We hire out household robots by the week to assisted-living flats, test kitchens and research groups. We need a wheeled robot with two arms that clears tables, loads dishwashers and folds towels. It must run sideways along a worktop while its hands stay over the work. Hirers bump it, splash it and tug its leads. Our depot has hand tools and little time between hires, so worn parts must come off singly.

It works indoors on hard floors, near people. A stop button on the robot and a radio stop must end all motion even if the computer hangs, and nothing it has lifted may fall.

It takes our standard battery pack: 170 x 200 x 115 mm, 25.6 V, 30 Ah, 6.4 kg, charged in place. Our software uses four USB cameras: one over the work, one looking behind, one at each hand.

| Need | Target or limit |
|---|---|
| Volume | 100 a year |
| Build cost | about €15,000 |
| Payload | 1.5 kg in each hand, moved or held anywhere in the work zone |
| Grip | 50 N a finger, on items up to 75 mm wide |
| Work zone | heights from 200 to 1,400 mm, at least 350 mm beyond the front of the base |
| Change of working height | lowest to highest within 5 s |
| Doorways | 850 mm clear, arms folded |
| Height, arms folded | 1,600 mm at most |
| Mass | 75 kg at most |
| Travel | at least 0.4 m/s in any direction |
| Floor joins | 4 mm steps |
| Stability | stays up under a 60 N push at 1 m height, arms out, hands loaded |
| Splashes | kitchen splashes and crumbs |
| Depot repair | a hand exchanged within 15 minutes |

# The design

**Reach decides the layout**

I start with the work zone. An arm that folds beside a column has links of about 250 mm: I take 264 from shoulder to elbow and 245 along the forearm, which is raised 60 so that it folds over the upper arm. From wrist pitch to fingertip is another 250. Stretched, that is 264 + 252 + 250 = 766 mm from the shoulder's pitch axis.

No fixed shoulder height serves the whole zone. The upper arm stops 20 degrees below level, so the tips get down to about 590 mm below the shoulder. Reaching a height of 200 needs the shoulder at 790 or lower, and from there the tips pass the base by only about 205 mm at a height of 1,400. So the shoulders must rise and fall. One lift carries both arms on a crossbar; two lifts would double the column, screw and motor for little gain at this price. The bar travels 550 mm, from 470 to 1,020, with the shoulders 108 above it.

The arms' vertical axes stand 600 apart. Each gripper is 162 wide, so the folded robot is 762 wide. At 720 apart the arm mounts alone would span 864 and miss the doorway.

**A base that moves sideways and doesn't fall**

Two driven wheels with castors would have to turn the robot before it could follow a worktop, and the hands would leave the work. Four sideways-rolling wheels need suspension to share an uneven floor. Three 152 mm omni wheels need none. At 380 degrees a second they give 6.63 x 0.076 = 0.50 m/s. Accelerating 78 kg, the mass limit with both hands loaded, at 1 m/s² takes at most 52 N from one wheel, or 4 N m, against 10 rated and 25 peak. Each wheel's centre is 66 mm out from its drive, so an axle in two 6005 bearings takes the weight.

Three wheels tip early: their tipping lines lie only 140 mm from the centre. With both arms out to the worst side I estimate under 50 mm of margin, which a push below 30 N uses up. Six ball castors under the chassis corners move the lines to about 250. They hang 5 mm clear of the floor, so the wheels keep their grip and a 4 mm join passes beneath.

**The lift**

Carriage, bar, arms and loads come to about 16.6 kg, or 163 N. A 200 W motor gives 0.64 N m; through a 10 mm lead at 90% that is 360 N. At 150 mm/s the stroke takes 3.7 s. A desk-leg column is cheaper, but at some 40 mm/s it takes 14 s. The ball screw runs back under load, so the motor has a power-off brake.

Both arms stretched ahead put about 70 N m on the carriage. Over runners 70 mm apart that is 500 N on each of four size 15 blocks, a small part of their rating. The column is a 6063 extrusion, because its trough and shoulders run its full length. The seats for rails and bearing blocks are milled in one set-up, so they are parallel without shims.

The crossbar is 50.8 x 3.175 mm tube, which carries the arm leads inside. If its clamp slips, a 6 mm cross pin takes the arms' 54 N m about the bar: 2,130 N, or 76 MPa in shear.

**Joints: where the price bites**

I buy complete joint modules in two sizes, seven to an arm with the gripper's, so the depot stocks two spares. With the hand level, arm stretched and 1.5 kg at the tool point:

| Joint | Needs | Rated / peak |
|---|---|---|
| J1 yaw | no weight, only acceleration | 12 / 36 N m |
| J2 shoulder | 11 for the load + 15 for the arm = 26 | 12 / 36 |
| J3 elbow | 14 | 12 / 36 |
| J4 wrist pitch | 5.1 | 3 / 7 |
| J5 wrist yaw | 3.1, hand turned square and level | 3 / 7 |
| J6 roll | 0.7, load 50 mm off axis | 3 / 7 |

So the arm lifts and places the load but can't hold it stretched for long. A bigger shoulder module costs more and loads the lift. A spring at the shoulder could match only one fold of the elbow and one load. So both sizes must be stronger: the large module has to give J2's torque without a time limit and the small one J4's, each raised for the extra weight of modules and brakes. As drawn, the wrist clears the shoulder's drum by 1.4 mm when the elbow is fully folded, and the hand has 0.5 mm behind its module, so the fold, the hand's length, the lift load, the mass and the tipping margin have to be worked out again.

J2 and J3 are forks: the module drives one cheek and a 6802 bearing carries the other. Steel pins meet steel stops at J1 to J3. The links are 40 mm octagonal tubes with 1.5 mm walls; at 36 N m their drilled ends see about 18 MPa.

In the hand, a pinion of 9 mm pitch radius drives two racks. Two fingers at 50 N need 2 x 50 x 0.009 = 0.9 N m, and the driver is limited to that. Each finger travels 42 mm, so the pads open to 84. Rubber pads hold 1.5 kg at a friction of only 0.15.

**Making a hundred a year**

Most parts are too few for casting or moulding tools. Joint housings, brackets and the hand's metal frame are milled: the brackets and fork plates in 7075, whose strength suits pegs, pressed pins and small screws, the housings and the frame in 6061. Chassis and deck are laser-cut plate, drilled in jigs. The column's side covers are bent 5052 sheet. Fairings, camera cases, fingers and lead clamps are printed in PA12, which allows hollow curved shapes without tools. The base covers are too large to print cheaply, so two ABS halves are vacuum-formed; they draw off sideways with the column in place.

**Leads that get tugged**

Power, data and camera leads rise in a drag chain, run through the crossbar and leave at the arm mounts. From there they lie outside the links, with an open loop at each joint and a tie or clamp at both ends. Running them inside would look neater, but a damaged lead would mean stripping joints. Each module has a socket in and a socket out, so one jumper changes alone.

The stop button and the radio stop act on a safety relay that opens two contactors in series, without the computer. Their break poles connect the motor rail to 0.47 ohm, so the motors brake the arms.

**Assembly and service**

Castors, wheel units, tray and deck come first. The column is built aside with motor, screw, carriage and power board, then lowered onto the deck and held by four M8 screws. Covers, masts and crossbar follow, then the arms from foot to hand. The battery and base covers close it. A hand comes off after four M3 screws, its plugs and a tie.

**Check**

- Payload: lifting and placing stay within peak torque, but for how long has to be asked of the modules' maker. Missed for holding: beyond about 400 mm from J1 the shoulder is over its rating, and a level hand holds at most about 0.55 kg without a time limit, and nothing at full stretch.
- Grip: 84 mm met. Friction takes some of the 50 N, so the driver's limit has to be raised until a gauge shows 50 at each finger.
- Work zone: met. The least reach beyond the base is about 400 mm, at a height of 200; at 1,400 it is 457.
- Height change: met, 3.7 s plus ramps.
- Doorway: met, 762 mm, or about 780 over the slack leads. Height: met, about 1,424 mm.
- Mass: 57 kg by estimate; a sum of all parts as drawn gives 64. That leaves 11 kg for the brakes and stronger modules. To be weighed with them.
- Travel: met, 0.50 m/s.
- Floor joins: 5 mm clearance, but missed at a crawl. A wheel pushed along its axle climbs 4 mm on 18 mm rollers, which takes 1.5 times its load, more than the other two can grip. It needs larger rollers; crossing to be tested with them.
- Stability: an estimated 132 mm margin gives 60 x 9.81 x 0.132 / 1.02 = 76 N as drawn; heavier arms will lower it. To be tested with them.
- Stop: the circuit cuts every drive without the computer, and the brake holds the lift. But the arms have no brakes and sink against their shorted motors, and the grippers lose their force, so a held item can drop. Ending all motion and letting nothing fall are both missed there. All seven modules of each arm need power-off brakes, the gripper's to keep its fingers shut on the item, with a hand release to free anyone who is caught. Whether the locked fingers keep enough grip has to be tested, and how far the base rolls on.
- Splashes: to be tested. Narrow gaps and brushes are the main seals.
- Hand exchange: to be tested.
- Worn parts: hands, fingers and jumpers come off singly; for joint modules and lift parts a depot trial has to show it.
- Bumps and tugs: ties keep the pull off the arms' plugs; both to be tried on a built robot.
- People nearby: the lift stops at 100 N of unexpected load; the arms' speed and contact force have still to be limited and measured.
- Battery: met. The tray and its straps take the pack with 0.5 mm play a side, and it charges in place through a socket on the rear panel. Hard work draws about 29 A, so a charge lasts about an hour, and changing the pack means taking off both base covers.
- Cameras: met, with two on masts, looking ahead and behind, and one on each hand.
- Volume and cost: not costed; parts and labour must be priced before release. Two module sizes, a single lift, outside leads and printed fairings serve them; arm brakes and stronger modules will add to the cost.

To the buyer: the model that follows still has arms without brakes, the weaker modules and small rollers. All three hold up its release: the brakes because a stop can drop what the robot carries, the modules because it can't yet hold 1.5 kg everywhere you need it, the rollers because a 4 mm join can stop them.

design.py (build123d, millimetres) builds the pieces and their assembly, and ends with product, the parts list, where each made piece names the folder of its shop programs. Its other words: bodies: what moves as one, the first standing still; joins: how the copies of a body hold; joints: a tree, each at 0 in the pose drawn; stops: copies that meet at the end of a range; couples: gears, screws, belts and cables; rolls: how it runs on the floor; cables: drawn only; order: each copy with the way it comes from, and how far; show: about six seconds of the product at work; along: threaded on before the wire is fixed; bends: pressed aside as the other moves; yearly: how many are made in a year; spec: the ratings, loads, sizes and flows of such a product; drives: what moves each axis; tools: tool points with their payload. Part 1 of 5:

FILE: design.py
"""Dual-arm mobile home manipulator: an omni-wheel base, a ball-screw lift, a crossbar and two six-axis arms with grippers."""

import math
from collections import defaultdict
from functools import cache
from itertools import count

from build123d import *


POSE = {"left": (-3, 95, 58, -30, 12, -23), "right": (32, 43, 26, 0, -11, -11)}
OPENING = {"left": 3, "right": 40}
RANGES = ((-180, 150), (0, 200), (0, 180), (-90, 90), (-90, 90), (-115, 115))
LIFT_RANGE = (-530, 20)

# Stock
SKIN_T, STRIP_T, PLATE_T, DECK_T, FOOT_T = 1.52, 3.04, 9.53, 12.7, 15.88

# Screws by nominal size
PITCH = {3: 0.5, 4: 0.7, 5: 0.8, 6: 1, 8: 1.25}
TAP_DRILL = {3: 2.5, 4: 3.3, 5: 4.2, 6: 5, 8: 6.8}
CLEAR = {3: 3.4, 4: 4.5, 5: 5.5, 6: 6.6, 8: 9}
COUNTERBORE = {3: 6.5, 4: 8, 5: 9.5, 6: 11, 8: 14.5}
CAP_HEAD = {3: 5.5, 4: 7, 5: 8.5, 6: 10, 8: 13}
BUTTON_HEAD = {3: 5.7, 4: 7.6, 5: 9.5, 6: 10.5, 8: 14}
KEY = {3: 2.5, 4: 3, 5: 4, 6: 5, 8: 6}
SMALL_KEY = {3: 2, 4: 2.5, 5: 3, 6: 4, 8: 5}
SUNK_HEAD = 2.24  # ISO 10642: head diameter over thread diameter
CLINCH_HOLE = 5.4  # self-clinching nut M4
TAPPING_PILOT = (2.3, 10.5)  # diameter and depth for a tapping screw 2.9 x 13 in nylon
FIT = 0.03  # comes off every shaft and pilot that slides into its seat
PRESS = 0.02  # comes off the seats of dowels and pressed plugs; half of it goes onto the seats of inner rings

# Cables and ties
BUS_D, USB_D, COAX_D, TAIL_D, TIE_W, TIE_T = 5, 3.5, 2.8, 2, 3.6, 0.9
USB_SHELL, USB_BODY, USB_LEAD = (8.3, 2.5, 6), (12, 6.5, 10), (13, 0, 6.8)  # angled USB-C plug

# Joint modules; z = 0 is the front of the case
LARGE_D, LARGE_L, SMALL_D, SMALL_L = 57, 51, 56, 41
PILOT_D, PILOT_H, OUTPUT_D, OUTPUT_H, RECESS = 41, 1, 35, 5.5, 1
OUTPUT_PCD, FRONT_PCD, REAR_PCD, PEG_PCD, PEG_D, PEG_H = 27, 50, 38, 20, 4, 3
PEG_HOLE = PEG_D + 0.1  # drilled: it slides onto the modules' pegs, whose size and circle may each be 0.05 off
PIN_HOLE = PEG_D - PRESS  # reamed: tight on an m6 dowel
SLIP_HOLE, DOWEL_IN = PEG_D + PRESS, 6  # reamed: a slip fit on an m6 dowel; and how deep a dowel is pressed
MODULE_THREAD, OUTPUT_SUNK = 6.5, 10
SEAT_H = OUTPUT_H - RECESS  # where a driven bracket begins
PLUG_W, PLUG_H, PLUG_IN, PLUG_OUT, SOCKET_Y, LEAD_Y = 12, 5.8, 19, 39.5, 6.5, 5  # a socket in and a socket out, side by side
ANGLED_OUT, ANGLED_L, CASE_LAY, CASE_TIE = 34, 12, 30.5, 20  # an angled plug lays its lead along the case, under a tie

# Arm
SPAN, BAR_Z = 600, 1000
J2_X, J2_Z, UPPER, FORE, FORE_UP, WRIST, FINGERTIP = 20, 108, 264, 245, 60, 70, 180
DRUM_WALL, DRUM_FLOOR, DRUM_RIM, NOTCH_W = 2.5, 3, 4, 28
LARGE_HALF, SMALL_HALF = ((DRUM_FLOOR + length + DRUM_RIM) / 2 for length in (LARGE_L, SMALL_L))
CHEEK_T, CHEEK_R, FORK = 6, 27, LARGE_HALF + 0.5
LINK, LINK_WALL, LINK_CHAMFER = 40, 1.5, 6
SPIGOT, SPIGOT_L, SPIGOT_CHAMFER, SPIGOT_BORE = 36.8, 24, 5.4, 31
SPIGOT_ROWS, SPIGOT_SCREW = (6, 18), 10  # along the link from the shoulder, and across it
NECK_END, WRIST_NECK, WRIST_NECK_END = 38, 44, 46
STUB_D, STUB_BEARING_D, STUB_L, STUB_FLOAT = 15, 24, 5, 0.4  # bearing 6802
STOP_PINS = ((35.5, 165), (24.2, 100), (24.2, -100), (24.2, -60))  # radius and angle of the stop pins of J1 to J4 in their brackets
STOP_HEAD, STOP_SHANK, STOP_SHANK_L, STOP_PRESS = 7, 6, 5.5, 0.025  # H7/s6
STOP_T, STOP_WEB, STOP_IN, STOP_OUT, SECTOR_HALF = 4, 2.2, 20.7, 28.4, 70  # steel stops on the cases of J1 to J3
TAB_W, TAB_R, TAB_SUNK, TOOTH_R, TOOTH_ANGLE = 8, 30.7, DRUM_RIM + 0.2, 39, 60
FOOT_FLOOR, PAD_TOP, PAD_BOTTOM = 11, 2, -7
PAD_SCREWS, PAD_DOWELS = ((22, 0), (-22, 0), (0, 16), (0, -16)), ((20, -8), (-20, 8))
J1_FRONT = FOOT_FLOOR + LARGE_L
TURRET_Z, TURRET_T, TURRET_HALF, TURRET_R = J1_FRONT + SEAT_H, 8, 24, 33
CHEEK_SCREWS, CHEEK_DOWELS, ELBOW_DOWELS = (-11, 0, 11), (-19, 19), [(0, FORE_UP + z) for z in (-17, 17)]
ELBOW_HALF, ELBOW_TOP, ELBOW_BLOCK, ELBOW_COVER_T, ELBOW_SEAT = 18, 83, 26, 4, 3.6
ELBOW_SCREWS, ELBOW_COVER_SCREWS = [(x, FORE_UP + z) for x in (-7, 7) for z in (-15, 15)], (34, FORE_UP)
SHELF_Z, SHELF_T, COLLAR_Z, WRIST_R = 35.5, 4, 47, SMALL_D / 2 + DRUM_WALL
J5_FRONT, J6_FRONT = SHELF_Z + SHELF_T, 24.5
YAW_SHOULDER_X, YAW_SHOULDER_R = 3.6, 28  # two shoulders meet a screw head 2 degrees beyond the range of J5
ROLL_LUG_W, ROLL_LUG_R, ROLL_LUG_H = 20, 29, 3  # it meets two screw heads 4 degrees beyond the range of J6

# Gripper, along the tool axis from J5
HAND_X, HAND_FLOOR, HAND_W, HAND_H = J6_FRONT + SEAT_H, 6, 71, 40
GRIP_FRONT, HAND_PLATE_T, HUB_T = 76.5, 4, 5
HAND_SCREWS, HAND_FLANGE_W, HAND_FLANGE_T, HAND_CORNER = [(y, z) for y in (-41, 41) for z in (-10.5, 10.5)], 92, 4, 6.5
HAND_DOWELS, HAND_DOWEL_D = ((32, 11), (-32, -11)), 3
MODULE, TEETH, BACKLASH, GEAR_X, GEAR_W, SQUARE = 1, 18, 0.08, 86.5, 6, 7
PITCH_R, FINGER_TRAVEL = MODULE * TEETH / 2, 42
RACK_FROM, RACK_TO, RACK_BACK = -49, 30, 18
RAIL_BAR_X, RAIL_X, RAIL_BAR_HALF, RAIL_BAR_W, LEG_Y = 93.5, 98, 81, 14, 40
LEG_SUNK, MINI_SHOULDER, RACK_LIP = 0.8, 1.5, 4  # these seats set the gears' centre distance
MINI_RAIL_L, MINI_BLOCK_L, MINI_BLOCK_Y, MINI_H, MINI_SCREWS = 144, 29, 15.5, 10, (-60, -20, 20, 60)  # MGN9C
MINI_RAIL_W, MINI_BLOCK_W = 9, 20  # MGN9C
SPACER_D, SPACER_L = 6, 8
END_STOP_Y = MINI_BLOCK_Y + FINGER_TRAVEL + (MINI_BLOCK_L + SPACER_D) / 2
SLIDE_X, SLIDE_T, SLIDE_HALF, PAD_T = RAIL_X + MINI_H, 5, 20, 1.5
BLOCK_SCREWS = [(MINI_BLOCK_Y + y, z) for y in (-5, 5) for z in (-7.5, 7.5)]  # MGN9C: 15 x 10
RACK_SCREWS, FINGER_SCREWS = ((15.5, 14), (25.5, 14)), ((6.5, 14), (6.5, -14), (26, 0))
FINGER_BASE, FINGER_W, FINGER_SEAT, PAD_FROM = 124, 36, 6, 140
BLADE, BLADE_HALF = ((FINGER_BASE, 22), (146, 12.5), (FINGERTIP, 6)), (17, 4)  # thickness along it, and half height at root and tip
WRIST_CAMERA, WRIST_CAMERA_D, WRIST_CAMERA_AT, WRIST_CAMERA_TILT = 28, 14, (106, 38), 28
CAMERA_FEET, CAMERA_PITCH = ((-23, 25), (23, 25)), 18

# Crossbar and arm mounts; along a mount x runs outward from J1
BAR_D, BAR_WALL, BAR_HALF = 50.8, 3.175, 235
BAR_END, MOUNT_SPIGOT_D, MOUNT_SPIGOT_L, MOUNT_BORE = BAR_HALF - SPAN / 2, 44.2, 42, 25
PAD_FROM_X, PAD_HALF = BAR_END + 4, 30
BAR_SCREW_X, BAR_SCREW_ANGLES = -73, (0, 90, 180, 270)
BAR_PORT_X, PORT_D = -66, 20
SHELL_WALL, SHELL_CAP_X, SHELL_CAP_D, SHELL_SCREWS = 2.2, 72, 73, ((46, 22), (46, -19), (-18, -29), (-41, 36))
SHELL_ROWS = ((-82, 30, -30, 30, 2), (-64, 33, -32, 37, 2.2), (-46, 36, -32, 46, 2.7), (-26, 39, -32, 51, 3.4), (0, 41, -33, 53, 3.8),
              (26, 40, -33, 51, 3.4), (48, 37, -33, 44, 2.5), (66, 34, -34, 34, 2))  # x, half width, bottom, top, fullness of the top
SHELL_COLLAR, SHELL_BOSS, SHELL_DRUM_D, SHELL_DRUM_Z, COLLAR_T, COLLAR_PCD = (68, 58), (66, 42), 86, (-22, 43), 3, 77
SHELL_PORTS, SHELL_GRIP_Z, SHELL_SQUEEZE = {BUS_D: -57.5, USB_D: -50}, 34, 0.3  # the two shells clamp the leads where they come out
CLAMP_HALF, CLAMP_H, CLAMP_FRONT, CLAMP_BACK, CLAMP_GAP = 33.5, 78, -37, 45, 0.5
CLAMP_SCREWS, CLAMP_SEAT = [(x, z) for x in (-22, 22) for z in (-31.5, 31.5)], -30
SADDLE_SCREWS, SADDLE_RECESS, CLAMP_ROUND = ((34, 27), (36, 0), (34, -27)), (18, 3, 16), 6  # the recess: diameter, depth and place
KNOB_D, KNOB_L, KNOB_NECK, PIN_D = 32, 14, 14, 6

# Lift; heights on the carriage count from the crossbar
FRONT_Y, BACK_Y, TOP_Z = 60, 205, 1120
FORMER_Y = FRONT_Y + STRIP_T
DECK_Z, SCREW_Y, SEAT_Y, COLUMN_BACK, COLUMN_HALF, TROUGH_HALF, TROUGH_Y = 270, 103, 106, 150, 58, 28, 142
COLUMN_Z, COLUMN_TOP = DECK_Z + FOOT_T, 1086
PORTS = [(x, y) for x in (-51, 51) for y in (113.5, 142.5)]
RAIL_SPREAD, RAIL_Z, RAIL_L, RAIL_PITCH, RAIL_END, RAIL_H, RAIL_W = 40, 368, 688, 60, 14, 15, 15  # HGR15
SEAT_STOCK, SEAT_CORNER, SHOULDER_H, BLOCK_PAD_HALF = 0.5, 6.5, 3, 24  # the extrusion has stock on the faces that are milled
COLUMN_DOWELS, BLOCK_DOWEL_X = ((-18, 146), (18, 146)), 8
RUNNER_Z, RUNNER_L, RUNNER_H, RUNNER_PITCH = (3, -67), 61.4, 28, 26  # HGH15CA
CARRIAGE_BACK, CARRIAGE_T, CARRIAGE_HALF, CARRIAGE_Z = SEAT_Y - RUNNER_H, 12, 59, (-100, 35)
CARRIAGE_Y, CARRIAGE_CHEEK_SCREWS, CARRIAGE_CHEEK_DOWELS, ACCESS_D = CARRIAGE_BACK - CARRIAGE_T, (-64, -32, 18), (-48, 2), 7.5
NUT_Z, NUT_BLOCK_H, NUT_D, NUT_PCD = -78, 36, 28, 38  # DIN 69051, 16 x 10
NUT_BLOCK_SCREWS = [(x, NUT_Z + z) for x in (-16, 16) for z in (18, 30)]
BUFFER, BUFFER_H, BUFFER_Y = (50, 13), 3, 71.5
LOWER_BLOCK_Z, UPPER_BLOCK_Z = BAR_Z + LIFT_RANGE[0] + CARRIAGE_Z[0] - BUFFER_H, BAR_Z + LIFT_RANGE[1] + CARRIAGE_Z[1] + BUFFER_H
BEARING_BLOCK_H, JOURNAL_D, SCREW_BEARING_D, SCREW_BEARING_W, RETAINER_PITCH = 24, 12, 28, 8, 32  # 7001 and 6001
BLOCK_BACK_SCREW_X, STRIP_SCREW_X, STRIP_SCREW_DOWN, SLEEVE_D, SLEEVE_L = 19, 22, 6, 17, 9
MOTOR_FRAME, MOTOR_L, MOTOR_PILOT, MOTOR_PCD, MOTOR_SHAFT = 60, 116, 50, 70, (11, 30)  # 60 mm servo frame
COUPLING_Z, COUPLING_L, COUPLING_D, SCREW_END_Z, SCREW_END_D = 288, 34, 30, 309, 10
LIFT_KEYS, LIFT_KEY_L = {"Motor": (4, 3, 294), "Screw": (3, 3.2, 315.5)}, 10  # DIN 6885 A: width, floor of the keyway from the axis, height
FOOT_SCREWS = [(x, y) for x in (-80, 80) for y in (80, 186)]
CABLE_WINDOWS, WINDOW_CORNER, WINDOW_STEP = {"Rear": ((0, 171), (44, 30)), "Side": ((98, 136), (56, 36))}, 5, 1.5  # place and size in the column foot
LINER_PLAY, LINER_WALL, LINER_FLANGE, LINER_BELOW, LINER_BARB, BARB_W = 0.3, 2, 3, 5, 0.5, 12
GRIP_Z, GRIP_T, GRIP_END, GRIP_SQUEEZE, LANE_PITCH = (5, 17), 14, 4, 0.5, 6.5  # the clamps on the liners
CABLE_ROWS = {"Power": ("Side", 1, [BUS_D] * 7), "Signal": ("Side", -1, [*[USB_D] * 4, COAX_D, USB_D]),
              "Drive": ("Rear", 1, [BUS_D, BUS_D, USB_D])}  # window, its side along y, and the leads in the order of x
GUSSET_X, GUSSET_H, GUSSET_L, GUSSET_UP, GUSSET_OUT, GUSSET_LEG = 37, 90, 48, (48, 80), 39, 10
SWITCH_Z, SWITCH_Y, SWITCH_PITCH = (388, 1038), 128.5, 12  # each senses a runner's steel across 1 mm, about 5 before the buffer
CHAIN_X, CHAIN_W, CHAIN_H, CHAIN_R, CHAIN_FIXED_Z, CHAIN_MOVING_Z, CHAIN_LOOP_Z = -77, 28, 15, 28, 740, 870, 595
CHAIN_REAR_Y = COLUMN_BACK + STRIP_T + CHAIN_H / 2
CHAIN_FRONT_Y, CHAIN_TONGUE, CHAIN_PITCH, CHAIN_LINK, CHAIN_LINKS = CHAIN_REAR_Y - 2 * CHAIN_R, 16, 14, 16, (8, 1)
CHAIN_ARM_SCREWS, ANCHOR_SCREWS = (-92, -67), (-37, -18)
GUIDE_L, GUIDE_Z, GUIDE_WINDOW, GUIDE_SLIT, GUIDE_SCREWS = 14, (-125, -82), (6.4, -122.5, -102.5), 3, (-96, -87)
GUARD_Y, GUARD_HALF, GUARD_SCREW_Z = 84, 46, 315

# Covers of the column: the half widths of the front corner and of the chamfer's outer edge, at the top and at the foot
COVER_Z, FRONT_CORNER, CHAMFER_EDGE = DECK_Z + 2, (66, 121), (95, 166)
CHAMFER_ANGLE, FLANK_ANGLE, FLANGE, BEND_R = 54, 23, 18, 2
STRIP_HALF, SLOT_EDGE, RIB_Z, RIB_BAR, RIB_SCREW_X = 32.75, 44.5, 715, 12, 18
BRUSH_BACK, BRUSH_T, BRUSH_Z, BRISTLE_L, BRISTLE_T = 8, 1.5, (287, 1095), 24, 1  # black brush strips behind the fillers shut both slots
TOP_SLOPE, CAP_FLANGE, CAP_SCREW_DOWN, RIM_H, RIM_T = 14, 24, 16, 11, 2.2  # the top falls toward the back
BACK_TOP_Z = TOP_Z - (BACK_Y - FRONT_Y) * math.tan(math.radians(TOP_SLOPE))
FORMER_SCREW_Z = (DECK_Z + 9, RIB_Z + PLATE_T / 2)
TOP_PORT, ANTENNA_Y, ANTENNA_Z = (30, 122), 125, 972  # on the top, y runs down its slope
PANEL_HOLE, STOP_AT, RESET_AT, ISOLATOR_AT, CHARGE_AT = 22.5, (0, 1040), (0, 995), (86, 395), (76, 348)  # 22.5 mm panel hole

# Masts
MAST_D, MAST_WALL, MAST_SEAT = 15.875, 1.6, 16
FRONT_MAST, FRONT_MAST_L = (46, 1092), 271
REAR_MAST, REAR_MAST_L = 89, 262  # it stands square on the top, so far down the slope
MAST_FOOT_T, MAST_FOOT_Z, MAST_FOOT_SCREW_Z, MAST_SET_Z = 6, 1056, (UPPER_BLOCK_Z + STRIP_SCREW_DOWN, TOP_Z - CAP_SCREW_DOWN), (1099, 1113)
REAR_FOOT_PITCH, REAR_FOOT_T, REAR_FOOT_H = 36, 5, 24
STALK_D, STALK_FLATS, STALK_SOCKET, STALK_PIVOT, STALK_SCREW_Z, LUG_R, LUG_T, PIVOT_NUT_X = 22, 20.4, 25, 18, -12, 6, 10, 3
MAST_CAMERA, MAST_CAMERA_D, CASE_WALL, CASE_PIVOT, MAST_CAMERA_TILT = 40, 12, 2, (-29, -9), 39

# Base, all
BASE_Y, CHASSIS_Z = 25, 24  # the front wheels stand 120 ahead of the crossbar
CHASSIS_LONG, CHASSIS_SHORT, CHASSIS_CORNER, WHEEL_NOTCH = 292, 284, 42, 170
CASTOR_BALL, CASTOR_H = 40, 19  # a ball castor under each corner stands 5 clear of the floor, and catches the robot when a wheel lifts
CASTOR_D, CASTOR_L, CASTOR_FLANGE_D, CASTOR_FLANGE_T, CASTOR_PCD = 56, 28, 80, 3, 68
FLOOR_Z, DECK_UNDER = CHASSIS_Z + PLATE_T, DECK_Z - DECK_T
WHEEL_D, WHEEL_W, WHEEL_BORE, ROLLER_D, ROLLERS, WHEEL_ANGLES = 152, 38, 20, 18, 8, (90, 210, 330)
BLOCK_R, BLOCK_L, BLOCK_W, WHEEL_FROM = 224, 40, 84, 47  # along the axle from the drive's face
BLOCK_SCREWS_AT = [(x, z) for x in (-35, 35) for z in (10, 30)]
AXLE_D, AXLE_BEARING_D, AXLE_BEARING_W, AXLE_FROM, BLOCK_LIP, LIP_BORE = 25, 47, 12, 4, 3, 41  # bearings 6005
DRIVE_D, DRIVE_L, DRIVE_PCD, DRIVE_SHAFT, DRIVE_PILOT_H, KEY_L = 80, 62, 74, 14, 2.8, 25
POST_D, POSTS = 19.05, [(s * x, y) for s in (-1, 1) for x, y in ((122, 175), (122, 62), (110, -150))]
BATTERY, BATTERY_Y, BATTERY_PLAY, STRAP_AT, STRAP_W, STRAP_FOOT = (170, 200, 115), 80, 0.5, (-16, 64), 20, 18
BATTERY_HANDLE, BATTERY_SOCKET, BATTERY_PLUG = (130, 42, 70), (60, -70), (24, 12, 16)  # width, reach and height of the handle
TRAY_LIP, STOP_W, STOP_FOOT, STOP_PITCH, STOP_HOLE = 24, 120, 22, 90, 7
SKIRT_Z, SKIRT_WALL, SKIRT_LONG, SKIRT_SHORT, SKIRT_TAPER, SKIRT_CORNER, SKIRT_EDGE, SKIRT_SEAM = 22, 2.5, 304, 334, 30, 70, 18, 1
DECK_LONG, DECK_SHORT, DECK_WINDOW, SKIRT_SCREW_R = 206, 276, ((26, 185), (-115, 36)), 260
BOARD, BOARD_T, BOARD_CORNER, BOARD_Z, BUS_VOLTS = (100, 190), 1.6, 3, 485, 25.6
BOARD_HOLES = [(x, y) for x in (-GUSSET_X, GUSSET_X) for y in (-88, 0, 88)]
BOARD_PLUGS = {"Left arm": (-21, 95, 90), "CAN": (0, 95, 90), "Right arm": (21, 95, 90), "Computer": (-17, -95, 270), "Lift": (1, -95, 270), "Wheels": (22, -95, 270),
               "Battery": (-50, -48, 180), "Contactor": (-50, -24, 180), "Damper": (-50, 14, 180), "Pilot": (-50, 29, 180), "Coil": (-50, 45, 180),
               "Relay": (-50, 66, 180)}  # place and way out
HUB_HEADER = (-38, -72)  # upright
CAN_HEADERS = {"Right arm": (7.5, 72), "Wheels": (33, -66), "Lift": (11.5, -66), "Left arm": (-7.5, 72)}  # upright, beside the outlets
UNITS = {"Computer": (116, 104, 55), "Lift driver": (60, 70, 32), "Contactor": (46, 40, 58), "Main fuse": (24, 44, 26), "Charge diode": (24, 44, 26),
         "CAN adapter": (70, 44, 20), "Safety relay": (70, 60, 26), "USB hub": (70, 44, 18)}  # width, length and height
EAR_T, EAR_OUT, SOCKET_PITCH, STUD_D, STUD_H = 2, 6, 14, 6, 10
MAKE_POLE, BREAK_POLE = -13, 13  # across a contactor

ON, UNDER = (Align.CENTER, Align.CENTER, Align.MIN), (Align.CENTER, Align.CENTER, Align.MAX)
X, Y, Z = Vector(1, 0, 0), Vector(0, 1, 0), Vector(0, 0, 1)
FLIP = Rot(180, 0, 0)


# ---------------------------------------------------------------- places and features

def frame(origin, z, x=None):
    return Location(Plane(origin=origin, z_dir=z) if x is None else Plane(origin=origin, z_dir=z, x_dir=x))


def at_x(x):
    return Plane.YZ.offset(x)


def at_y(y):
    """Sketch plane with axes x and z; it extrudes toward -y."""
    return Plane.XZ.offset(-y)


def at_z(z):
    return Plane.XY.offset(z)


def on_x(x, way, points):
    """Seats of holes or screws in the plane x, looking along way."""
    return [frame((x, y, z), X * way) for y, z in points]


def on_y(y, way, points):
    return [frame((x, y, z), Y * way) for x, z in points]


def on_z(z, way, points):
    return [frame((x, y, z), Z * way) for x, y in points]


def polar(r, angle):
    return r * math.cos(math.radians(angle)), r * math.sin(math.radians(angle))


def circle(pcd, n, start=0):
    return [polar(pcd / 2, start + k * 360 / n) for k in range(n)]


def square(pitch, centre=(0, 0)):
    return [(centre[0] + u * pitch / 2, centre[1] + v * pitch / 2) for u in (-1, 1) for v in (-1, 1)]


def both_sides(points):
    return [(s * u, v) for s in (-1, 1) for u, v in points]


def within(place, seats):
    return [place * seat for seat in seats]


def block(x, y, z, mode=Mode.ADD):
    """A box between two values on each axis."""
    with Locations((min(x), min(y), min(z))):
        Box(abs(x[1] - x[0]), abs(y[1] - y[0]), abs(z[1] - z[0]), align=Align.MIN, mode=mode)


def panel(u, v, r=0, mode=Mode.ADD):
    """A rectangle of a sketch between two values on each axis."""
    with Locations((sum(u) / 2, sum(v) / 2)):
        size = abs(u[1] - u[0]), abs(v[1] - v[0])
        RectangleRounded(*size, r, mode=mode) if r else Rectangle(*size, mode=mode)


def outline(points, mode=Mode.ADD):
    """A polygon of a sketch, whichever way round its corners are listed."""
    area = sum(a[0] * b[1] - b[0] * a[1] for a, b in zip(points, [*points[1:], points[0]]))
    Polygon(*(points if area > 0 else points[::-1]), align=None, mode=mode)


def near(items, *points):
    """The vertices that lie nearest to the points."""
    return [items.sort_by_distance(p)[0] for p in points]


def tangent(centre, r, point, side):
    """Where a line from the point touches the circle."""
    du, dv = point[0] - centre[0], point[1] - centre[1]
    u, v = polar(r, math.degrees(math.atan2(dv, du) + side * math.acos(r / math.hypot(du, dv))))
    return centre[0] + u, centre[1] + v


def turned(profile, seats=(Location(),), mode=Mode.ADD):
    """A body of revolution about z through (diameter, z) corners, at each seat."""
    body = Solid.revolve(Face(Wire.make_polygon([(d / 2, 0, z) for d, z in profile])), 360, Axis.Z)
    with Locations(*seats):
        add(body, mode=mode)


def rod(d, z0, z1, seats=(Location(),), bore=0, edge=0, mode=Mode.ADD):
    rim = [(d - 2 * edge, z0), (d, z0 + edge), (d, z1 - edge), (d - 2 * edge, z1)] if edge else [(d, z0), (d, z1)]
    turned([(bore, z0), *rim, (bore, z1)], seats, mode=mode)


def sink(seats, *steps):
    """A hole through (diameter, depth) corners, sunk from each seat."""
    turned([(0, -steps[0][1]), *((d, -depth) for d, depth in steps), (0, -steps[-1][1])], seats, Mode.SUBTRACT)


def drilled(seats, d, depth):
    sink(seats, (d, 0), (d, depth))


def countersunk(seats, m, depth):
    sink(seats, (SUNK_HEAD * m, 0), (CLEAR[m], (SUNK_HEAD * m - CLEAR[m]) / 2), (CLEAR[m], depth))


def counterbored(seats, m, depth, above):
    """The seats are those of the screws' heads, which lie sunk by above."""
    sink(seats, (COUNTERBORE[m], -above), (COUNTERBORE[m], 0), (CLEAR[m], 0), (CLEAR[m], depth))


def tapped(seats, m, depth):
    """A blind thread, drilled three pitches deeper."""
    sink(seats, (m, 0), (m, depth), (TAP_DRILL[m], depth), (TAP_DRILL[m], depth + 3 * PITCH[m]))


def bored(seats, d, depth, lead=0.4):
    """An H7 seat with its lead-in."""
    sink(seats, (d + 2 * lead, 0), (d, lead), (d, depth))


def dowelled(seats, d, depth=DOWEL_IN):
    """A blind reamed hole with its lead-in; the dowel is pressed to its floor."""
    pilot = round(d - 0.2, 1)
    sink(seats, (d + 0.6, 0), (d, 0.3), (d, depth), (pilot, depth), (pilot, depth + 0.6))


def octagon(across, corner):
    a, b = across / 2, across / 2 - corner
    return [(a, -b), (a, b), (b, a), (-b, a), (-a, b), (-a, -b), (-b, -a), (b, -a)]


def only(builder):
    return builder.part.solid()


# ---------------------------------------------------------------- arm

# The front faces of the modules' cases in the links that they drive or that carry them; z is the output, x the socket
J1_OUT = frame((0, 0, J1_FRONT), Z, X)
J2_OUT = frame((J2_X, LARGE_HALF - DRUM_RIM, J2_Z), Y, X)
J3_OUT = frame((0, LARGE_HALF - DRUM_RIM, 0), Y, X)
J4_OUT = frame((0, SMALL_HALF - DRUM_RIM, 0), Y, X)
J5_CASE, J5_OUT = frame((WRIST, 0, J5_FRONT), -Z, -Y), frame((0, 0, J5_FRONT), -Z, X)
J6_CASE, J6_OUT = frame((J6_FRONT, 0, 0), X, -Y), frame((J6_FRONT, 0, 0), X, -Z)
GRIP_CASE = frame((GRIP_FRONT, 0, 0), X, Z)
OUTPUT_HOLES, PEGS, FRONT_HOLES, REAR_HOLES = circle(OUTPUT_PCD, 6), circle(PEG_PCD, 3, 30), circle(FRONT_PCD, 6, 30), circle(REAR_PCD, 4, 45)


def output_screws(place, thickness):
    return within(place, on_z(SEAT_H + thickness, 1, OUTPUT_HOLES))


def output_seat(place, thickness):
    """The face for a module's output: pilot recess, three peg holes and six countersunk M3."""
    bored(within(place, on_z(SEAT_H, -1, [(0, 0)])), OUTPUT_D, RECESS, 0.3)
    drilled(within(place, on_z(SEAT_H, -1, PEGS)), PEG_HOLE, thickness)
    countersunk(output_screws(place, thickness), 3, thickness)


STOP_SCREWS = [FRONT_HOLES[0], FRONT_HOLES[-1]]  # on both sides of the sockets
YAW_STOP, YAW_SCREWS = FRONT_HOLES[1:2], FRONT_HOLES[:1] + FRONT_HOLES[2:]  # on the case of J5: the screw nearest to J4, and the others


def case_screws(place, points=FRONT_HOLES):
    return within(place, on_z(SHELF_T, 1, points))


def case_seat(place, points=FRONT_HOLES):
    """The face for the front of a module's case: pilot bore and countersunk M3."""
    bored(within(place, on_z(0, -1, [(0, 0)])), PILOT_D, SHELF_T, 0.3)
    countersunk(case_screws(place, points), 3, SHELF_T)


def stop_pin(place, joint):
    """The seat of the pin that meets the stop on the case of J1 to J4, just beyond the joint's range."""
    return place * frame((*polar(*STOP_PINS[joint - 1]), SEAT_H), -Z)


STOP_SEAT = STOP_SHANK + STOP_PRESS
STOP_PIN_PROFILE = [(0, -STOP_SHANK_L), (STOP_SEAT - 0.8, -STOP_SHANK_L), (STOP_SEAT, 0.4 - STOP_SHANK_L), (STOP_SEAT, 0), (STOP_HEAD, 0), (STOP_HEAD, STOP_T), (0, STOP_T)]


@cache
def make_stop_pin():
    with BuildPart() as p:
        turned(STOP_PIN_PROFILE)
    return only(p)


def case_stop(screws, tabs, half=None):
    """A steel ring, or a sector of it, on the front of a case; its tabs sit in notches of the drum's rim and key the case to it."""
    side = (TAB_W - FIT) / 2
    with BuildPart() as p:
        with BuildSketch():
            Circle(STOP_OUT)
            Circle(STOP_IN, mode=Mode.SUBTRACT)
            if half:
                outline([(0, 0), *(polar(2 * STOP_OUT, angle) for angle in (-half, 0, half))], Mode.INTERSECT)
            for angle, reach in tabs:
                with Locations(Rot(0, 0, angle)):
                    for way in (-1, 1):
                        panel((STOP_OUT - 3, TOOTH_R), (way * side, way * (side + 3.8)), 1.8, Mode.SUBTRACT)  # room for the cutter
                    panel((STOP_OUT - 2, reach), (-side, side))
        extrude(amount=STOP_T)
        with BuildSketch(at_z(STOP_WEB)):
            for x, y in screws:
                with Locations((x, y)):
                    Rectangle(12, 7, rotation=math.degrees(math.atan2(y, x)))
        extrude(amount=STOP_T, mode=Mode.SUBTRACT)
        drilled(on_z(STOP_WEB, 1, screws), CLEAR[3], STOP_WEB)
    return only(p)


@cache
def make_stop_sector():
    return case_stop(STOP_SCREWS, [(0, TAB_R)], SECTOR_HALF)


@cache
def make_stop_ring():
    return case_stop(FRONT_HOLES, [(0, TOOTH_R), (180, TAB_R)])


def tab_notch(rim, angle):
    with Locations(Rot(0, 0, angle)):
        block((STOP_OUT - 2, TOOTH_R), (-TAB_W / 2, TAB_W / 2), (rim - TAB_SUNK, rim), Mode.SUBTRACT)


def support_seat(centre):
    """The H7 bore in the cheek that faces a module's back; the outer ring of its 6802 slides in, and floats both ways."""
    seat = on_y(-FORK, 1, [centre])
    bored(seat, STUB_BEARING_D, STUB_L + STUB_FLOAT, 0.3)
    drilled(seat, STUB_BEARING_D - 2.5, CHEEK_T)


def spigot_seats(shoulder, half):
    """Screws of a spigot that runs along x from the shoulder: two on each face, staggered so that they pass each other and the module's plugs."""
    first, second = (shoulder + x for x in SPIGOT_ROWS)
    faces = ((on_z, 1, first, second), (on_z, -1, second, second), (on_y, -1, first, first), (on_y, 1, second, first))
    return [seat for on, way, a, b in faces for seat in on(way * half, way, [(a, SPIGOT_SCREW), (b, -SPIGOT_SCREW)])]


def spigot(place, shoulder, depth):
    """The hollow octagon that a link tube slides onto."""
    with BuildPart() as plug:
        with BuildSketch(at_x(shoulder)):
            outline(octagon(SPIGOT, SPIGOT_CHAMFER))
        extrude(amount=SPIGOT_L)
        chamfer(plug.edges().group_by(Axis.X)[-1], 0.5)
    add(place * plug.part)
    drilled(within(place, spigot_seats(shoulder, SPIGOT / 2)), 4, 9.5)  # M4
    drilled(within(place, on_x(shoulder + SPIGOT_L, 1, [(0, 0)])), SPIGOT_BORE, depth)


def plug_notch(r, z, depth, angle):
    """The gap in a drum's wall for the module's two plugs."""
    with BuildSketch(at_z(z).rotated((0, 0, angle))) as gap:
        panel((0, r + 12), (-NOTCH_W / 2, NOTCH_W / 2))
        Circle(r - 2.5, mode=Mode.SUBTRACT)
        fillet(gap.vertices().group_by(Axis.X)[0], 3.5)
    extrude(gap.sketch, amount=depth, mode=Mode.SUBTRACT)


def rear_screws(half, socket):
    return within(Rot(0, 0, socket), on_z(-half, -1, REAR_HOLES))


def housing(d, half, neck, neck_end, socket, stub):
    """A cup for a module, with a neck and a spigot for the link tube."""
    r = d / 2 + DRUM_WALL
    with BuildPart() as p:
        with BuildSketch(at_z(-neck / 2)) as s:
            Circle(r)
            panel((0, neck_end), (-neck / 2, neck / 2))
            fillet([v for v in s.vertices() if 0 < v.X < r - 1], 8)
        extrude(amount=neck)
        rod(2 * r, -half, half)
        spigot(Location(), neck_end, SPIGOT_L + neck_end - r - 2)
        bored(on_z(half, 1, [(0, 0)]), d, 2 * half - DRUM_FLOOR, 0.5)
        plug_notch(d / 2, -half, DRUM_FLOOR + 6, socket)
        countersunk(rear_screws(half, socket), 3, DRUM_FLOOR)
        if stub:
            tab_notch(half, socket)
            seat, end = STUB_D + PRESS / 2, -FORK - STUB_L
            turned([(0, -half), (STUB_D + 2.5, -half), (STUB_D + 2.5, -FORK), (seat, -FORK), (seat, end + 0.4), (seat - 0.8, end), (0, end)])
    return only(p)


@cache
def make_joint_housing():
    return housing(LARGE_D, LARGE_HALF, LINK, NECK_END, 0, True)


@cache
def make_wrist_housing():
    return housing(SMALL_D, SMALL_HALF, WRIST_NECK, WRIST_NECK_END, 90, False)


UPPER_TUBE_L, FOREARM_TUBE_L = UPPER - 2 * NECK_END, FORE - WRIST_NECK_END - ELBOW_BLOCK / 2


def tube_seats(length):
    return [*spigot_seats(0, LINK / 2), *within(Pos(length, 0, 0) * Rot(0, 0, 180), spigot_seats(0, LINK / 2))]


def link_section():
    with BuildSketch() as s:
        outline(octagon(LINK, LINK_CHAMFER))
        outline(octagon(LINK - 2 * LINK_WALL, SPIGOT_CHAMFER - 0.2), Mode.SUBTRACT)
    return s.sketch


def link_tube(length):
    with BuildPart() as p:
        extrude(Plane.YZ * link_section(), amount=length)
        drilled(tube_seats(length), CLEAR[4], LINK_WALL)
    return only(p)


@cache
def make_upper_arm_tube():
    return link_tube(UPPER_TUBE_L)


@cache
def make_forearm_tube():
    return link_tube(FOREARM_TUBE_L)


FOOT_SCREW_SEATS = on_z(FOOT_FLOOR - 5, -1, REAR_HOLES)


@cache
def make_arm_foot():
    top, d = J1_FRONT + DRUM_RIM, LARGE_D + 2 * DRUM_WALL
    with BuildPart() as p:
        turned([(0, PAD_TOP), (d, PAD_TOP), (d, top - 0.4), (d - 0.8, top), (0, top)])
        bored(on_z(top, 1, [(0, 0)]), LARGE_D, top - FOOT_FLOOR, 0.5)
        plug_notch(LARGE_D / 2 + 1, PAD_TOP, FOOT_FLOOR - PAD_TOP + 6, 180)
        counterbored(FOOT_SCREW_SEATS, 3, 5, FOOT_FLOOR - 5 - PAD_TOP)
        drilled(on_z(PAD_TOP, -1, PAD_SCREWS), 5, FOOT_FLOOR - PAD_TOP)  # M5
        bored(on_z(PAD_TOP, -1, PAD_DOWELS), SLIP_HOLE, FOOT_FLOOR - PAD_TOP, 0.3)
        for turn in (0, 180):
            tab_notch(top, TOOTH_ANGLE + turn)
    return only(p)


def shoulder_outline():
    top = TURRET_Z + TURRET_T
    centre, rear, front = (J2_X, J2_Z), (-TURRET_HALF, top), (TURRET_HALF, top + 4)
    with BuildSketch() as s:
        with Locations(centre):
            Circle(CHEEK_R)
        outline([(-TURRET_HALF, TURRET_Z), (TURRET_HALF, TURRET_Z), front, tangent(centre, CHEEK_R, front, 1), centre, tangent(centre, CHEEK_R, rear, -1), rear])
        fillet(near(s.vertices(), front), 7)
    return s.sketch


CHEEK_SEATS = on_y(-FORK - CHEEK_T, -1, [(x, TURRET_Z + TURRET_T / 2) for x in CHEEK_SCREWS])
CHEEK_PINS = [(x, TURRET_Z + TURRET_T / 2) for x in CHEEK_DOWELS]


@cache
def make_shoulder_bracket():
    with BuildPart() as p:
        with BuildSketch(at_z(TURRET_Z)) as s:
            Circle(TURRET_R)
            panel((-TURRET_R, TURRET_R), (-FORK, FORK + CHEEK_T), mode=Mode.INTERSECT)
            panel((-TURRET_HALF, TURRET_HALF), (-FORK, FORK + CHEEK_T))
            fillet([v for v in s.vertices() if abs(abs(v.X) - TURRET_HALF) < 0.01 and abs(v.Y) < FORK - 1], 8)
            with Locations(ear := polar(*STOP_PINS[0])):
                Circle(STOP_HEAD)
            fillet(s.vertices().sort_by_distance(ear)[:2], 8)
        extrude(amount=TURRET_T)
        extrude(at_y(FORK + CHEEK_T) * shoulder_outline(), amount=CHEEK_T)
        output_seat(J1_OUT, TURRET_T)
        output_seat(J2_OUT, CHEEK_T)
        drilled([stop_pin(J1_OUT, 1)], STOP_SHANK, TURRET_T)
        drilled([stop_pin(J2_OUT, 2)], STOP_SHANK, CHEEK_T)
        tapped(within(Pos(0, CHEEK_T, 0), CHEEK_SEATS), 4, 7.5)
        dowelled(on_y(-FORK, -1, CHEEK_PINS), PIN_HOLE)
    return only(p)


@cache
def make_shoulder_cheek():
    with BuildPart() as p:
        extrude(at_y(-FORK) * shoulder_outline(), amount=CHEEK_T)
        support_seat((J2_X, J2_Z))
        drilled(CHEEK_SEATS, CLEAR[4], CHEEK_T)
        bored(on_y(-FORK, 1, CHEEK_PINS), SLIP_HOLE, CHEEK_T, 0.3)
    return only(p)


def elbow_outline():
    corners = (ELBOW_HALF, ELBOW_TOP), (-ELBOW_HALF, ELBOW_TOP)
    with BuildSketch() as s:
        Circle(CHEEK_R)
        outline([tangent((0, 0), CHEEK_R, corners[0], -1), *corners, tangent((0, 0), CHEEK_R, corners[1], 1)])
        fillet(near(s.vertices(), *corners), 12)
    return s.sketch


def elbow_seats(way, y):
    return on_y(way * y, way, ELBOW_SCREWS)


def elbow_cover_seats(way, y):
    return on_y(way * y, way, [(0, z) for z in ELBOW_COVER_SCREWS])


def elbow_plate(way):
    with BuildPart() as p:
        extrude(at_y(FORK + CHEEK_T if way > 0 else -FORK) * elbow_outline(), amount=CHEEK_T)
        if way > 0:
            output_seat(J3_OUT, CHEEK_T)
            drilled([stop_pin(J3_OUT, 3)], STOP_SHANK, CHEEK_T)
        else:
            support_seat((0, 0))
        counterbored(elbow_seats(way, FORK + ELBOW_SEAT), 4, ELBOW_SEAT, CHEEK_T - ELBOW_SEAT)
        bored(on_y(way * FORK, -way, ELBOW_DOWELS), SLIP_HOLE, CHEEK_T, 0.3)
        drilled(elbow_cover_seats(way, FORK + CHEEK_T), 3, CHEEK_T)  # M3
    return only(p)


@cache
def make_elbow_drive_plate():
    return elbow_plate(1)


@cache
def make_elbow_support_plate():
    return elbow_plate(-1)


@cache
def make_elbow_cover():
    inner = FORK + CHEEK_T
    with BuildPart() as p:
        extrude(at_y(inner + ELBOW_COVER_T) * elbow_outline(), amount=ELBOW_COVER_T)
        chamfer(p.edges().group_by(Axis.Y)[-1], 1.5)
        with BuildSketch(at_y(inner + 2)):
            add(elbow_outline())
            offset(amount=-3)
            with Locations(*[(0, z) for z in ELBOW_COVER_SCREWS]):
                Circle(5.5, mode=Mode.SUBTRACT)
        extrude(amount=2, mode=Mode.SUBTRACT)
        countersunk(elbow_cover_seats(1, inner + ELBOW_COVER_T), 3, ELBOW_COVER_T)
    return only(p)


FOREARM_AXIS = frame((0, 0, FORE_UP), Y, X)


@cache
def make_elbow_block():
    half = ELBOW_BLOCK / 2
    with BuildPart() as p:
        with BuildSketch(at_y(FORK)) as s:
            panel((-half, half), (FORE_UP - LINK / 2 - 1, FORE_UP + LINK / 2 + 1))
            fillet(s.vertices().group_by(Axis.X)[0], 8)
            with Locations((0, FORE_UP)):
                Circle(9, mode=Mode.SUBTRACT)  # lightening
        extrude(amount=2 * FORK)
        spigot(FOREARM_AXIS, half, SPIGOT_L + ELBOW_BLOCK - 4)
        for way in (-1, 1):
            tapped(elbow_seats(way, FORK), 4, 8)
            dowelled(on_y(way * FORK, way, ELBOW_DOWELS), PIN_HOLE)
    return only(p)


@cache
def make_pitch_bracket():
    inner = SMALL_HALF + 0.5
    outer, disc, front, root = inner + CHEEK_T, 23, 37, (23, 8)
    with BuildPart() as p:
        with BuildSketch(at_y(outer)) as s:
            Circle(disc)
            heel, toe = (4, COLLAR_Z), (front, 22)
            outline([tangent((0, 0), disc, toe, -1), toe, (front, SHELF_Z), (WRIST, SHELF_Z), (WRIST, COLLAR_Z), heel, tangent((0, 0), disc, heel, 1)])
            fillet(near(s.vertices(), heel, toe), 10)
            fillet(near(s.vertices(), (front, SHELF_Z)), 6.5)
        extrude(amount=CHEEK_T)
        with BuildSketch(at_z(SHELF_Z)):
            with Locations((WRIST, 0)):
                Circle(WRIST_R)
            outline([(WRIST, outer), (root[0], outer), root, tangent((WRIST, 0), WRIST_R, root, 1), (WRIST, 0)])
        extrude(amount=COLLAR_Z - SHELF_Z)
        drilled(on_z(COLLAR_Z, 1, [(WRIST, 0)]), SMALL_D + 0.5, COLLAR_Z - J5_FRONT)
        case_seat(J5_CASE, YAW_SCREWS)
        drilled(case_screws(J5_CASE, YAW_STOP), CLEAR[3], SHELF_T)  # the head of this one stops J5
        output_seat(J4_OUT, CHEEK_T)
        drilled([stop_pin(J4_OUT, 4)], STOP_SHANK, CHEEK_T)
    return only(p)


@cache
def make_yaw_bracket():
    top, half = J5_FRONT - SEAT_H, 21
    with BuildPart() as p:
        with BuildSketch(at_z(top - CHEEK_T)) as s:
            Circle(YAW_SHOULDER_R)
            panel((YAW_SHOULDER_X, J6_FRONT), (-WRIST_R, WRIST_R), mode=Mode.INTERSECT)
            Circle(half)
            panel((0, J6_FRONT + SHELF_T), (-half, half))
            fillet([v for v in s.vertices() if 1 < v.X < J6_FRONT and abs(abs(v.Y) - half) < 0.01], 3.4)
        extrude(amount=CHEEK_T)
        with BuildSketch(at_x(J6_FRONT)) as s:
            Circle(WRIST_R)
            panel((-half, half), (0, top))
            fillet([v for v in s.vertices() if 0 < v.Y < top - 1], 8)
        extrude(amount=SHELF_T)
        output_seat(J5_OUT, CHEEK_T)
        case_seat(J6_CASE, FRONT_HOLES[1:-1])
        drilled(case_screws(J6_CASE, STOP_SCREWS), CLEAR[3], SHELF_T)  # the heads of these two stop J6
    return only(p)


SPLASH_T = 2.4
SPLASH_SEATS = on_z(-SMALL_L - SPLASH_T, -1, REAR_HOLES[::2])


@cache
def make_splash_cap():
    back, d = -SMALL_L - SPLASH_T, SMALL_D + 3.4
    with BuildPart() as p:
        turned([(0, back), (d - 2, back), (d, back + 1), (d, 9 - SMALL_L), (SMALL_D + 0.6, 9 - SMALL_L), (SMALL_D + 0.6, -SMALL_L), (0, -SMALL_L)])
        block((20, 35), (-NOTCH_W / 2, NOTCH_W / 2), (-SMALL_L, 10 - SMALL_L), Mode.SUBTRACT)
        countersunk(SPLASH_SEATS, 3, SPLASH_T)
    return only(p)


REST_PAD = 14  # half width of the pad under J6


@cache
def make_rest_cap():
    """On the back of J6; the parked wrist lies on the shoulder's drum with its pad."""
    back, d = -SMALL_L - SPLASH_T, 2 * WRIST_R + 1
    with BuildPart() as p:
        turned([(0, back), (d - 3, back), (d, back + 1.5), (d, ANGLED_L - SMALL_L), (SMALL_D + 0.6, ANGLED_L - SMALL_L), (SMALL_D + 0.6, -SMALL_L), (0, -SMALL_L)])
        block((-REST_PAD, REST_PAD), (0, d), (back, 0), Mode.INTERSECT)
        rod(SMALL_D, back, -SMALL_L, edge=0.5)
        countersunk(SPLASH_SEATS, 3, SPLASH_T)
    return only(p)


# ---------------------------------------------------------------- gripper

HAND_PLATE_X = GRIP_FRONT + HAND_PLATE_T
LEGS = [(-LEG_Y, 0), (LEG_Y, 0)]
WRIST_CAMERA_FACE = Pos(WRIST_CAMERA_AT[0], 0, WRIST_CAMERA_AT[1]) * Rot(0, WRIST_CAMERA_TILT, 0) * frame((0, 0, 0), X, Y)

CAMERA_HOLES = [(-CAMERA_PITCH / 2, 0), (CAMERA_PITCH / 2, 0)]


HAND_SEATS = on_x(GRIP_FRONT - HAND_FLANGE_T, -1, HAND_SCREWS)
WRIST_PORT = frame((0, 8, -WRIST_CAMERA_D), -Z, X)  # the camera's socket; the lead leaves along x


@cache
def make_gripper_body():
    """It stays on J6; the hand is screwed to its flange from behind, and comes off in one piece."""
    with BuildPart() as p:
        for x, width in ((HAND_X + ROLL_LUG_H, HAND_W), (GRIP_FRONT - HAND_FLANGE_T, HAND_FLANGE_W)):
            with BuildSketch(at_x(x)):
                RectangleRounded(width, HAND_H + 2, HAND_CORNER)
            extrude(amount=GRIP_FRONT - x)
        block((HAND_X + HAND_FLOOR, GRIP_FRONT), (-SMALL_D / 2 - 0.5, SMALL_D / 2 + 0.5), (-HAND_H, HAND_H), Mode.SUBTRACT)
        with BuildSketch(at_x(HAND_X)) as s:
            Circle(HAND_H / 2)
            panel((0, ROLL_LUG_R), (-ROLL_LUG_W / 2, ROLL_LUG_W / 2))
            fillet([v for v in s.vertices() if 0 < v.X < HAND_H / 2], 6.5)
        extrude(amount=ROLL_LUG_H)
        output_seat(J6_OUT, HAND_FLOOR)
        drilled(HAND_SEATS, CLEAR[3], HAND_FLANGE_T)
        dowelled(on_x(GRIP_FRONT, 1, HAND_DOWELS), HAND_DOWEL_D - PRESS)
    return only(p)


@cache
def make_gripper_plate():
    with BuildPart() as p:
        with BuildSketch(at_x(GRIP_FRONT)) as s:
            outline([(47, -14), (47, 14), (28, 31), (-28, 31), (-47, 14), (-47, -14), (-17, -31), (17, -31)])
            fillet(s.vertices(), 8)
        extrude(amount=HAND_PLATE_T)
        with BuildSketch(at_x(HAND_PLATE_X)):
            for way in (-1, 1):
                panel((way * (LEG_Y - 10.5), way * (LEG_Y + 15)), (-RAIL_BAR_W / 2, RAIL_BAR_W / 2), 3.4)
        extrude(amount=-LEG_SUNK, mode=Mode.SUBTRACT)
        case_seat(GRIP_CASE)
        countersunk(on_x(GRIP_FRONT, -1, LEGS), 3, HAND_PLATE_T)
        bored(on_x(GRIP_FRONT, -1, HAND_DOWELS), HAND_DOWEL_D + PRESS, HAND_PLATE_T, 0.3)
        drilled(on_x(HAND_PLATE_X, 1, [*HAND_SCREWS, *CAMERA_FEET]), 3, HAND_PLATE_T)  # M3
    return only(p)


GEAR_Z = GEAR_X - GRIP_FRONT  # on the module's own axis
HUB_END = GEAR_Z + GEAR_W - 0.2


@cache
def make_pinion_hub():
    with BuildPart() as p:
        rod(OUTPUT_D + 4, SEAT_H, SEAT_H + HUB_T)
        rod(12, SEAT_H + HUB_T, GEAR_Z)
        with BuildSketch(at_z(GEAR_Z)):
            outline(octagon(SQUARE - 2 * FIT, 0.8))
        extrude(amount=HUB_END - GEAR_Z)
        output_seat(Location(), HUB_T)
        drilled(on_z(HUB_END, 1, [(0, 0)]), 4, HUB_END - SEAT_H)  # M4
    return only(p)


@cache
def make_pinion():
    pressure = math.radians(20)
    base, root, tip = PITCH_R * math.cos(pressure), PITCH_R - 1.25 * MODULE, PITCH_R + MODULE

    def half_tooth(r):
        roll = math.acos(min(base / r, 1))
        return math.degrees((math.pi * MODULE / 2 - BACKLASH) / (2 * PITCH_R) + math.tan(pressure) - pressure - math.tan(roll) + roll)

    radii, step = [base + (tip - base) * k / 4 for k in range(5)], 360 / TEETH
    with BuildPart() as p:
        with BuildSketch(at_z(GEAR_Z)):
            with BuildLine():
                for angle in (k * step for k in range(TEETH)):
                    for way in (-1, 1):
                        Line(polar(root, angle + way * half_tooth(base)), polar(base, angle + way * half_tooth(base)))
                        Spline(*[polar(r, angle + way * half_tooth(r)) for r in radii])
                    ThreePointArc(polar(tip, angle - half_tooth(tip)), polar(tip, angle), polar(tip, angle + half_tooth(tip)))
                    ThreePointArc(polar(root, angle + half_tooth(base)), polar(root, angle + step / 2), polar(root, angle + step - half_tooth(base)))
            make_face()
            Rectangle(SQUARE, SQUARE, mode=Mode.SUBTRACT)
        extrude(amount=GEAR_W)
    return only(p)


RACK_GAPS = range(-15, 10)  # counted from the finger's face


@cache
def make_rack():
    pitch, slope = math.pi * MODULE, math.tan(math.radians(20))
    with BuildPart() as p:
        with BuildSketch(at_x(GEAR_X)):
            panel((RACK_FROM, RACK_TO), (PITCH_R - MODULE, RACK_BACK))
            for k in RACK_GAPS:
                outline([(k * pitch + way * (pitch / 4 + BACKLASH / 2 - rise * slope), PITCH_R + rise)
                         for way, rise in ((-1, -MODULE), (1, -MODULE), (1, 1.25 * MODULE), (-1, 1.25 * MODULE))], Mode.SUBTRACT)
        extrude(amount=GEAR_W)
        drilled(on_x(GEAR_X + GEAR_W, 1, RACK_SCREWS), 3, GEAR_W)  # M3
    return only(p)


END_STOPS = [(-END_STOP_Y, 0), (END_STOP_Y, 0)]


@cache
def make_rail_bar():
    """Its legs sit in the plate's slots, and the rail lies against its shoulder."""
    half, foot = (RAIL_BAR_W - FIT) / 2, HAND_PLATE_X - LEG_SUNK
    with BuildPart() as p:
        block((RAIL_BAR_X, RAIL_X + MINI_SHOULDER), (-RAIL_BAR_HALF, RAIL_BAR_HALF), (-half, half))
        fillet(p.edges().filter_by(Axis.X), 3)
        block((RAIL_X, RAIL_X + MINI_SHOULDER), (-RAIL_BAR_HALF, RAIL_BAR_HALF), (-MINI_RAIL_W / 2, half), Mode.SUBTRACT)
        for y, _ in LEGS:
            block((foot, RAIL_BAR_X), (y - 7, y + 7), (-half, half))
        tapped(on_x(foot, -1, LEGS), 3, 8)
        drilled(on_x(RAIL_X, 1, [(y, 0) for y in MINI_SCREWS]), 3, RAIL_X - RAIL_BAR_X)  # M3
        drilled(on_x(RAIL_X, 1, END_STOPS), 3, RAIL_X - RAIL_BAR_X)  # M3
        drilled(on_x(RAIL_BAR_X, -1, [(0, 0)]), 10.5, 2.5)  # room for the pinion's screw
    return only(p)


@cache
def make_finger_slide():
    """Its foot lies against the runner's side, and the rack's back against the foot's lip."""
    front, seat = SLIDE_X + SLIDE_T, GEAR_X + GEAR_W
    with BuildPart() as p:
        block((SLIDE_X, front), (PAD_T, RACK_TO), (-SLIDE_HALF, SLIDE_HALF))
        block((seat, SLIDE_X), (PAD_T, RACK_TO), (MINI_BLOCK_W / 2, SLIDE_HALF))
        block((seat - RACK_LIP, seat), (PAD_T, RACK_TO), (RACK_BACK, SLIDE_HALF))
        countersunk(on_x(front, 1, BLOCK_SCREWS), 3, SLIDE_T)
        countersunk(on_x(front, 1, RACK_SCREWS), 3, front - seat)
        tapped(on_x(front, 1, FINGER_SCREWS[:1]), 3, SLIDE_T + 1)
        drilled(on_x(front, 1, FINGER_SCREWS[1:]), 3, SLIDE_T)  # M3
    return only(p)


FINGER_SEATS = on_x(SLIDE_X + SLIDE_T + FINGER_SEAT, 1, FINGER_SCREWS)


def blade_half(x):
    return BLADE_HALF[1] + (BLADE_HALF[0] - BLADE_HALF[1]) * (FINGERTIP - x) / (FINGERTIP - FINGER_BASE)


@cache
def make_finger():
    back = SLIDE_X + SLIDE_T
    with BuildPart() as p:
        with BuildSketch(at_x(SLIDE_X)) as s:
            panel((PAD_T, FINGER_W), (-SLIDE_HALF, SLIDE_HALF))
            fillet(s.vertices().group_by(Axis.X)[-1], 5)
        extrude(amount=FINGER_BASE - SLIDE_X)
        block((SLIDE_X, back), (0, RACK_TO + 0.2), (-SLIDE_HALF, SLIDE_HALF), Mode.SUBTRACT)
        for x, thickness in BLADE:
            half = blade_half(x)
            with BuildSketch(at_x(x)):
                outline([(PAD_T, -half), (thickness * 0.55, -half), (thickness, -half * 0.45), (thickness, half * 0.45), (thickness * 0.55, half), (PAD_T, half)])
        loft()
        counterbored(FINGER_SEATS, 3, FINGER_SEAT, 40)
    return only(p)


def pad_outline():
    root, tip = blade_half(PAD_FROM), blade_half(FINGERTIP)
    with BuildSketch() as s:
        outline([(PAD_FROM, -root), (FINGERTIP, -tip), (FINGERTIP, tip), (PAD_FROM, root)])
        fillet(s.vertices(), 1.5)
    return s.sketch


@cache
def make_finger_pad():
    with BuildPart() as p:
        extrude(at_y(PAD_T) * pad_outline(), amount=PAD_T)
    return only(p)


CAMERA_FOOT_T = 4
WRIST_CAMERA_SEATS = within(WRIST_CAMERA_FACE, on_z(-WRIST_CAMERA_D - CASE_WALL - 0.5, -1, CAMERA_HOLES))


def plug_window(port):
    """The opening in a camera's case that its USB plug goes through."""
    with BuildSketch(Plane(port)) as s:
        RectangleRounded(USB_BODY[0] + 1, USB_BODY[1] + 1, 2)
    extrude(s.sketch, amount=CASE_WALL + 0.5, mode=Mode.SUBTRACT)


@cache
def make_camera_bracket():
    outer, back = WRIST_CAMERA + 0.6 + 2 * CASE_WALL, WRIST_CAMERA_D + CASE_WALL + 0.5
    with BuildPart() as p:
        with BuildSketch(at_x(HAND_PLATE_X)) as s:
            outline([(-30, 20), (30, 20), (30, 28), (16, 38), (-16, 38), (-30, 28)])
            fillet(s.vertices(), 2)
        extrude(amount=CAMERA_FOOT_T)
        with BuildSketch(at_y(14)):
            outline([(HAND_PLATE_X + 1, 21), (97, 21), (97, 30), (90, 39), (HAND_PLATE_X + 1, 37)])
        extrude(amount=28)
        with BuildSketch(Plane(WRIST_CAMERA_FACE).offset(-back)):
            RectangleRounded(outer, outer, 5)
        extrude(amount=back - 2)
        with BuildSketch(Plane(WRIST_CAMERA_FACE).offset(-WRIST_CAMERA_D)):
            RectangleRounded(WRIST_CAMERA + 0.6, WRIST_CAMERA + 0.6, 3)
        extrude(amount=30, mode=Mode.SUBTRACT)
        drilled(WRIST_CAMERA_SEATS, CLEAR[3], CASE_WALL + 0.5)
        plug_window(WRIST_CAMERA_FACE * WRIST_PORT)
        drilled(on_x(HAND_PLATE_X + CAMERA_FOOT_T, 1, CAMERA_FEET), CLEAR[3], CAMERA_FOOT_T)
    return only(p)


# ---------------------------------------------------------------- crossbar and arm mounts

MOUNTS = {"left": Pos(SPAN / 2, 0, 0), "right": Pos(-SPAN / 2, 0, 0) * Rot(0, 0, 180)}
ALONG_X = frame((0, 0, 0), X, Y)
BAR_PORT = frame((BAR_PORT_X, 0, -BAR_D / 2), -Z, X)


def bar_seats(r):
    return [Rot(angle, 0, 0) * frame((BAR_SCREW_X, 0, r), Z) for angle in BAR_SCREW_ANGLES]


@cache
def make_crossbar():
    with BuildPart() as p:
        rod(BAR_D, -BAR_HALF, BAR_HALF, [ALONG_X], bore=BAR_D - 2 * BAR_WALL)
        for mount in MOUNTS.values():
            drilled(within(mount, bar_seats(BAR_D / 2)), CLEAR[5], 2 * BAR_WALL)
        drilled(on_y(-BAR_D / 2, -1, [(0, 0)]), PIN_D + 0.1, 2 * BAR_WALL)
        drilled([BAR_PORT], PORT_D, 3 * BAR_WALL)
    return only(p)
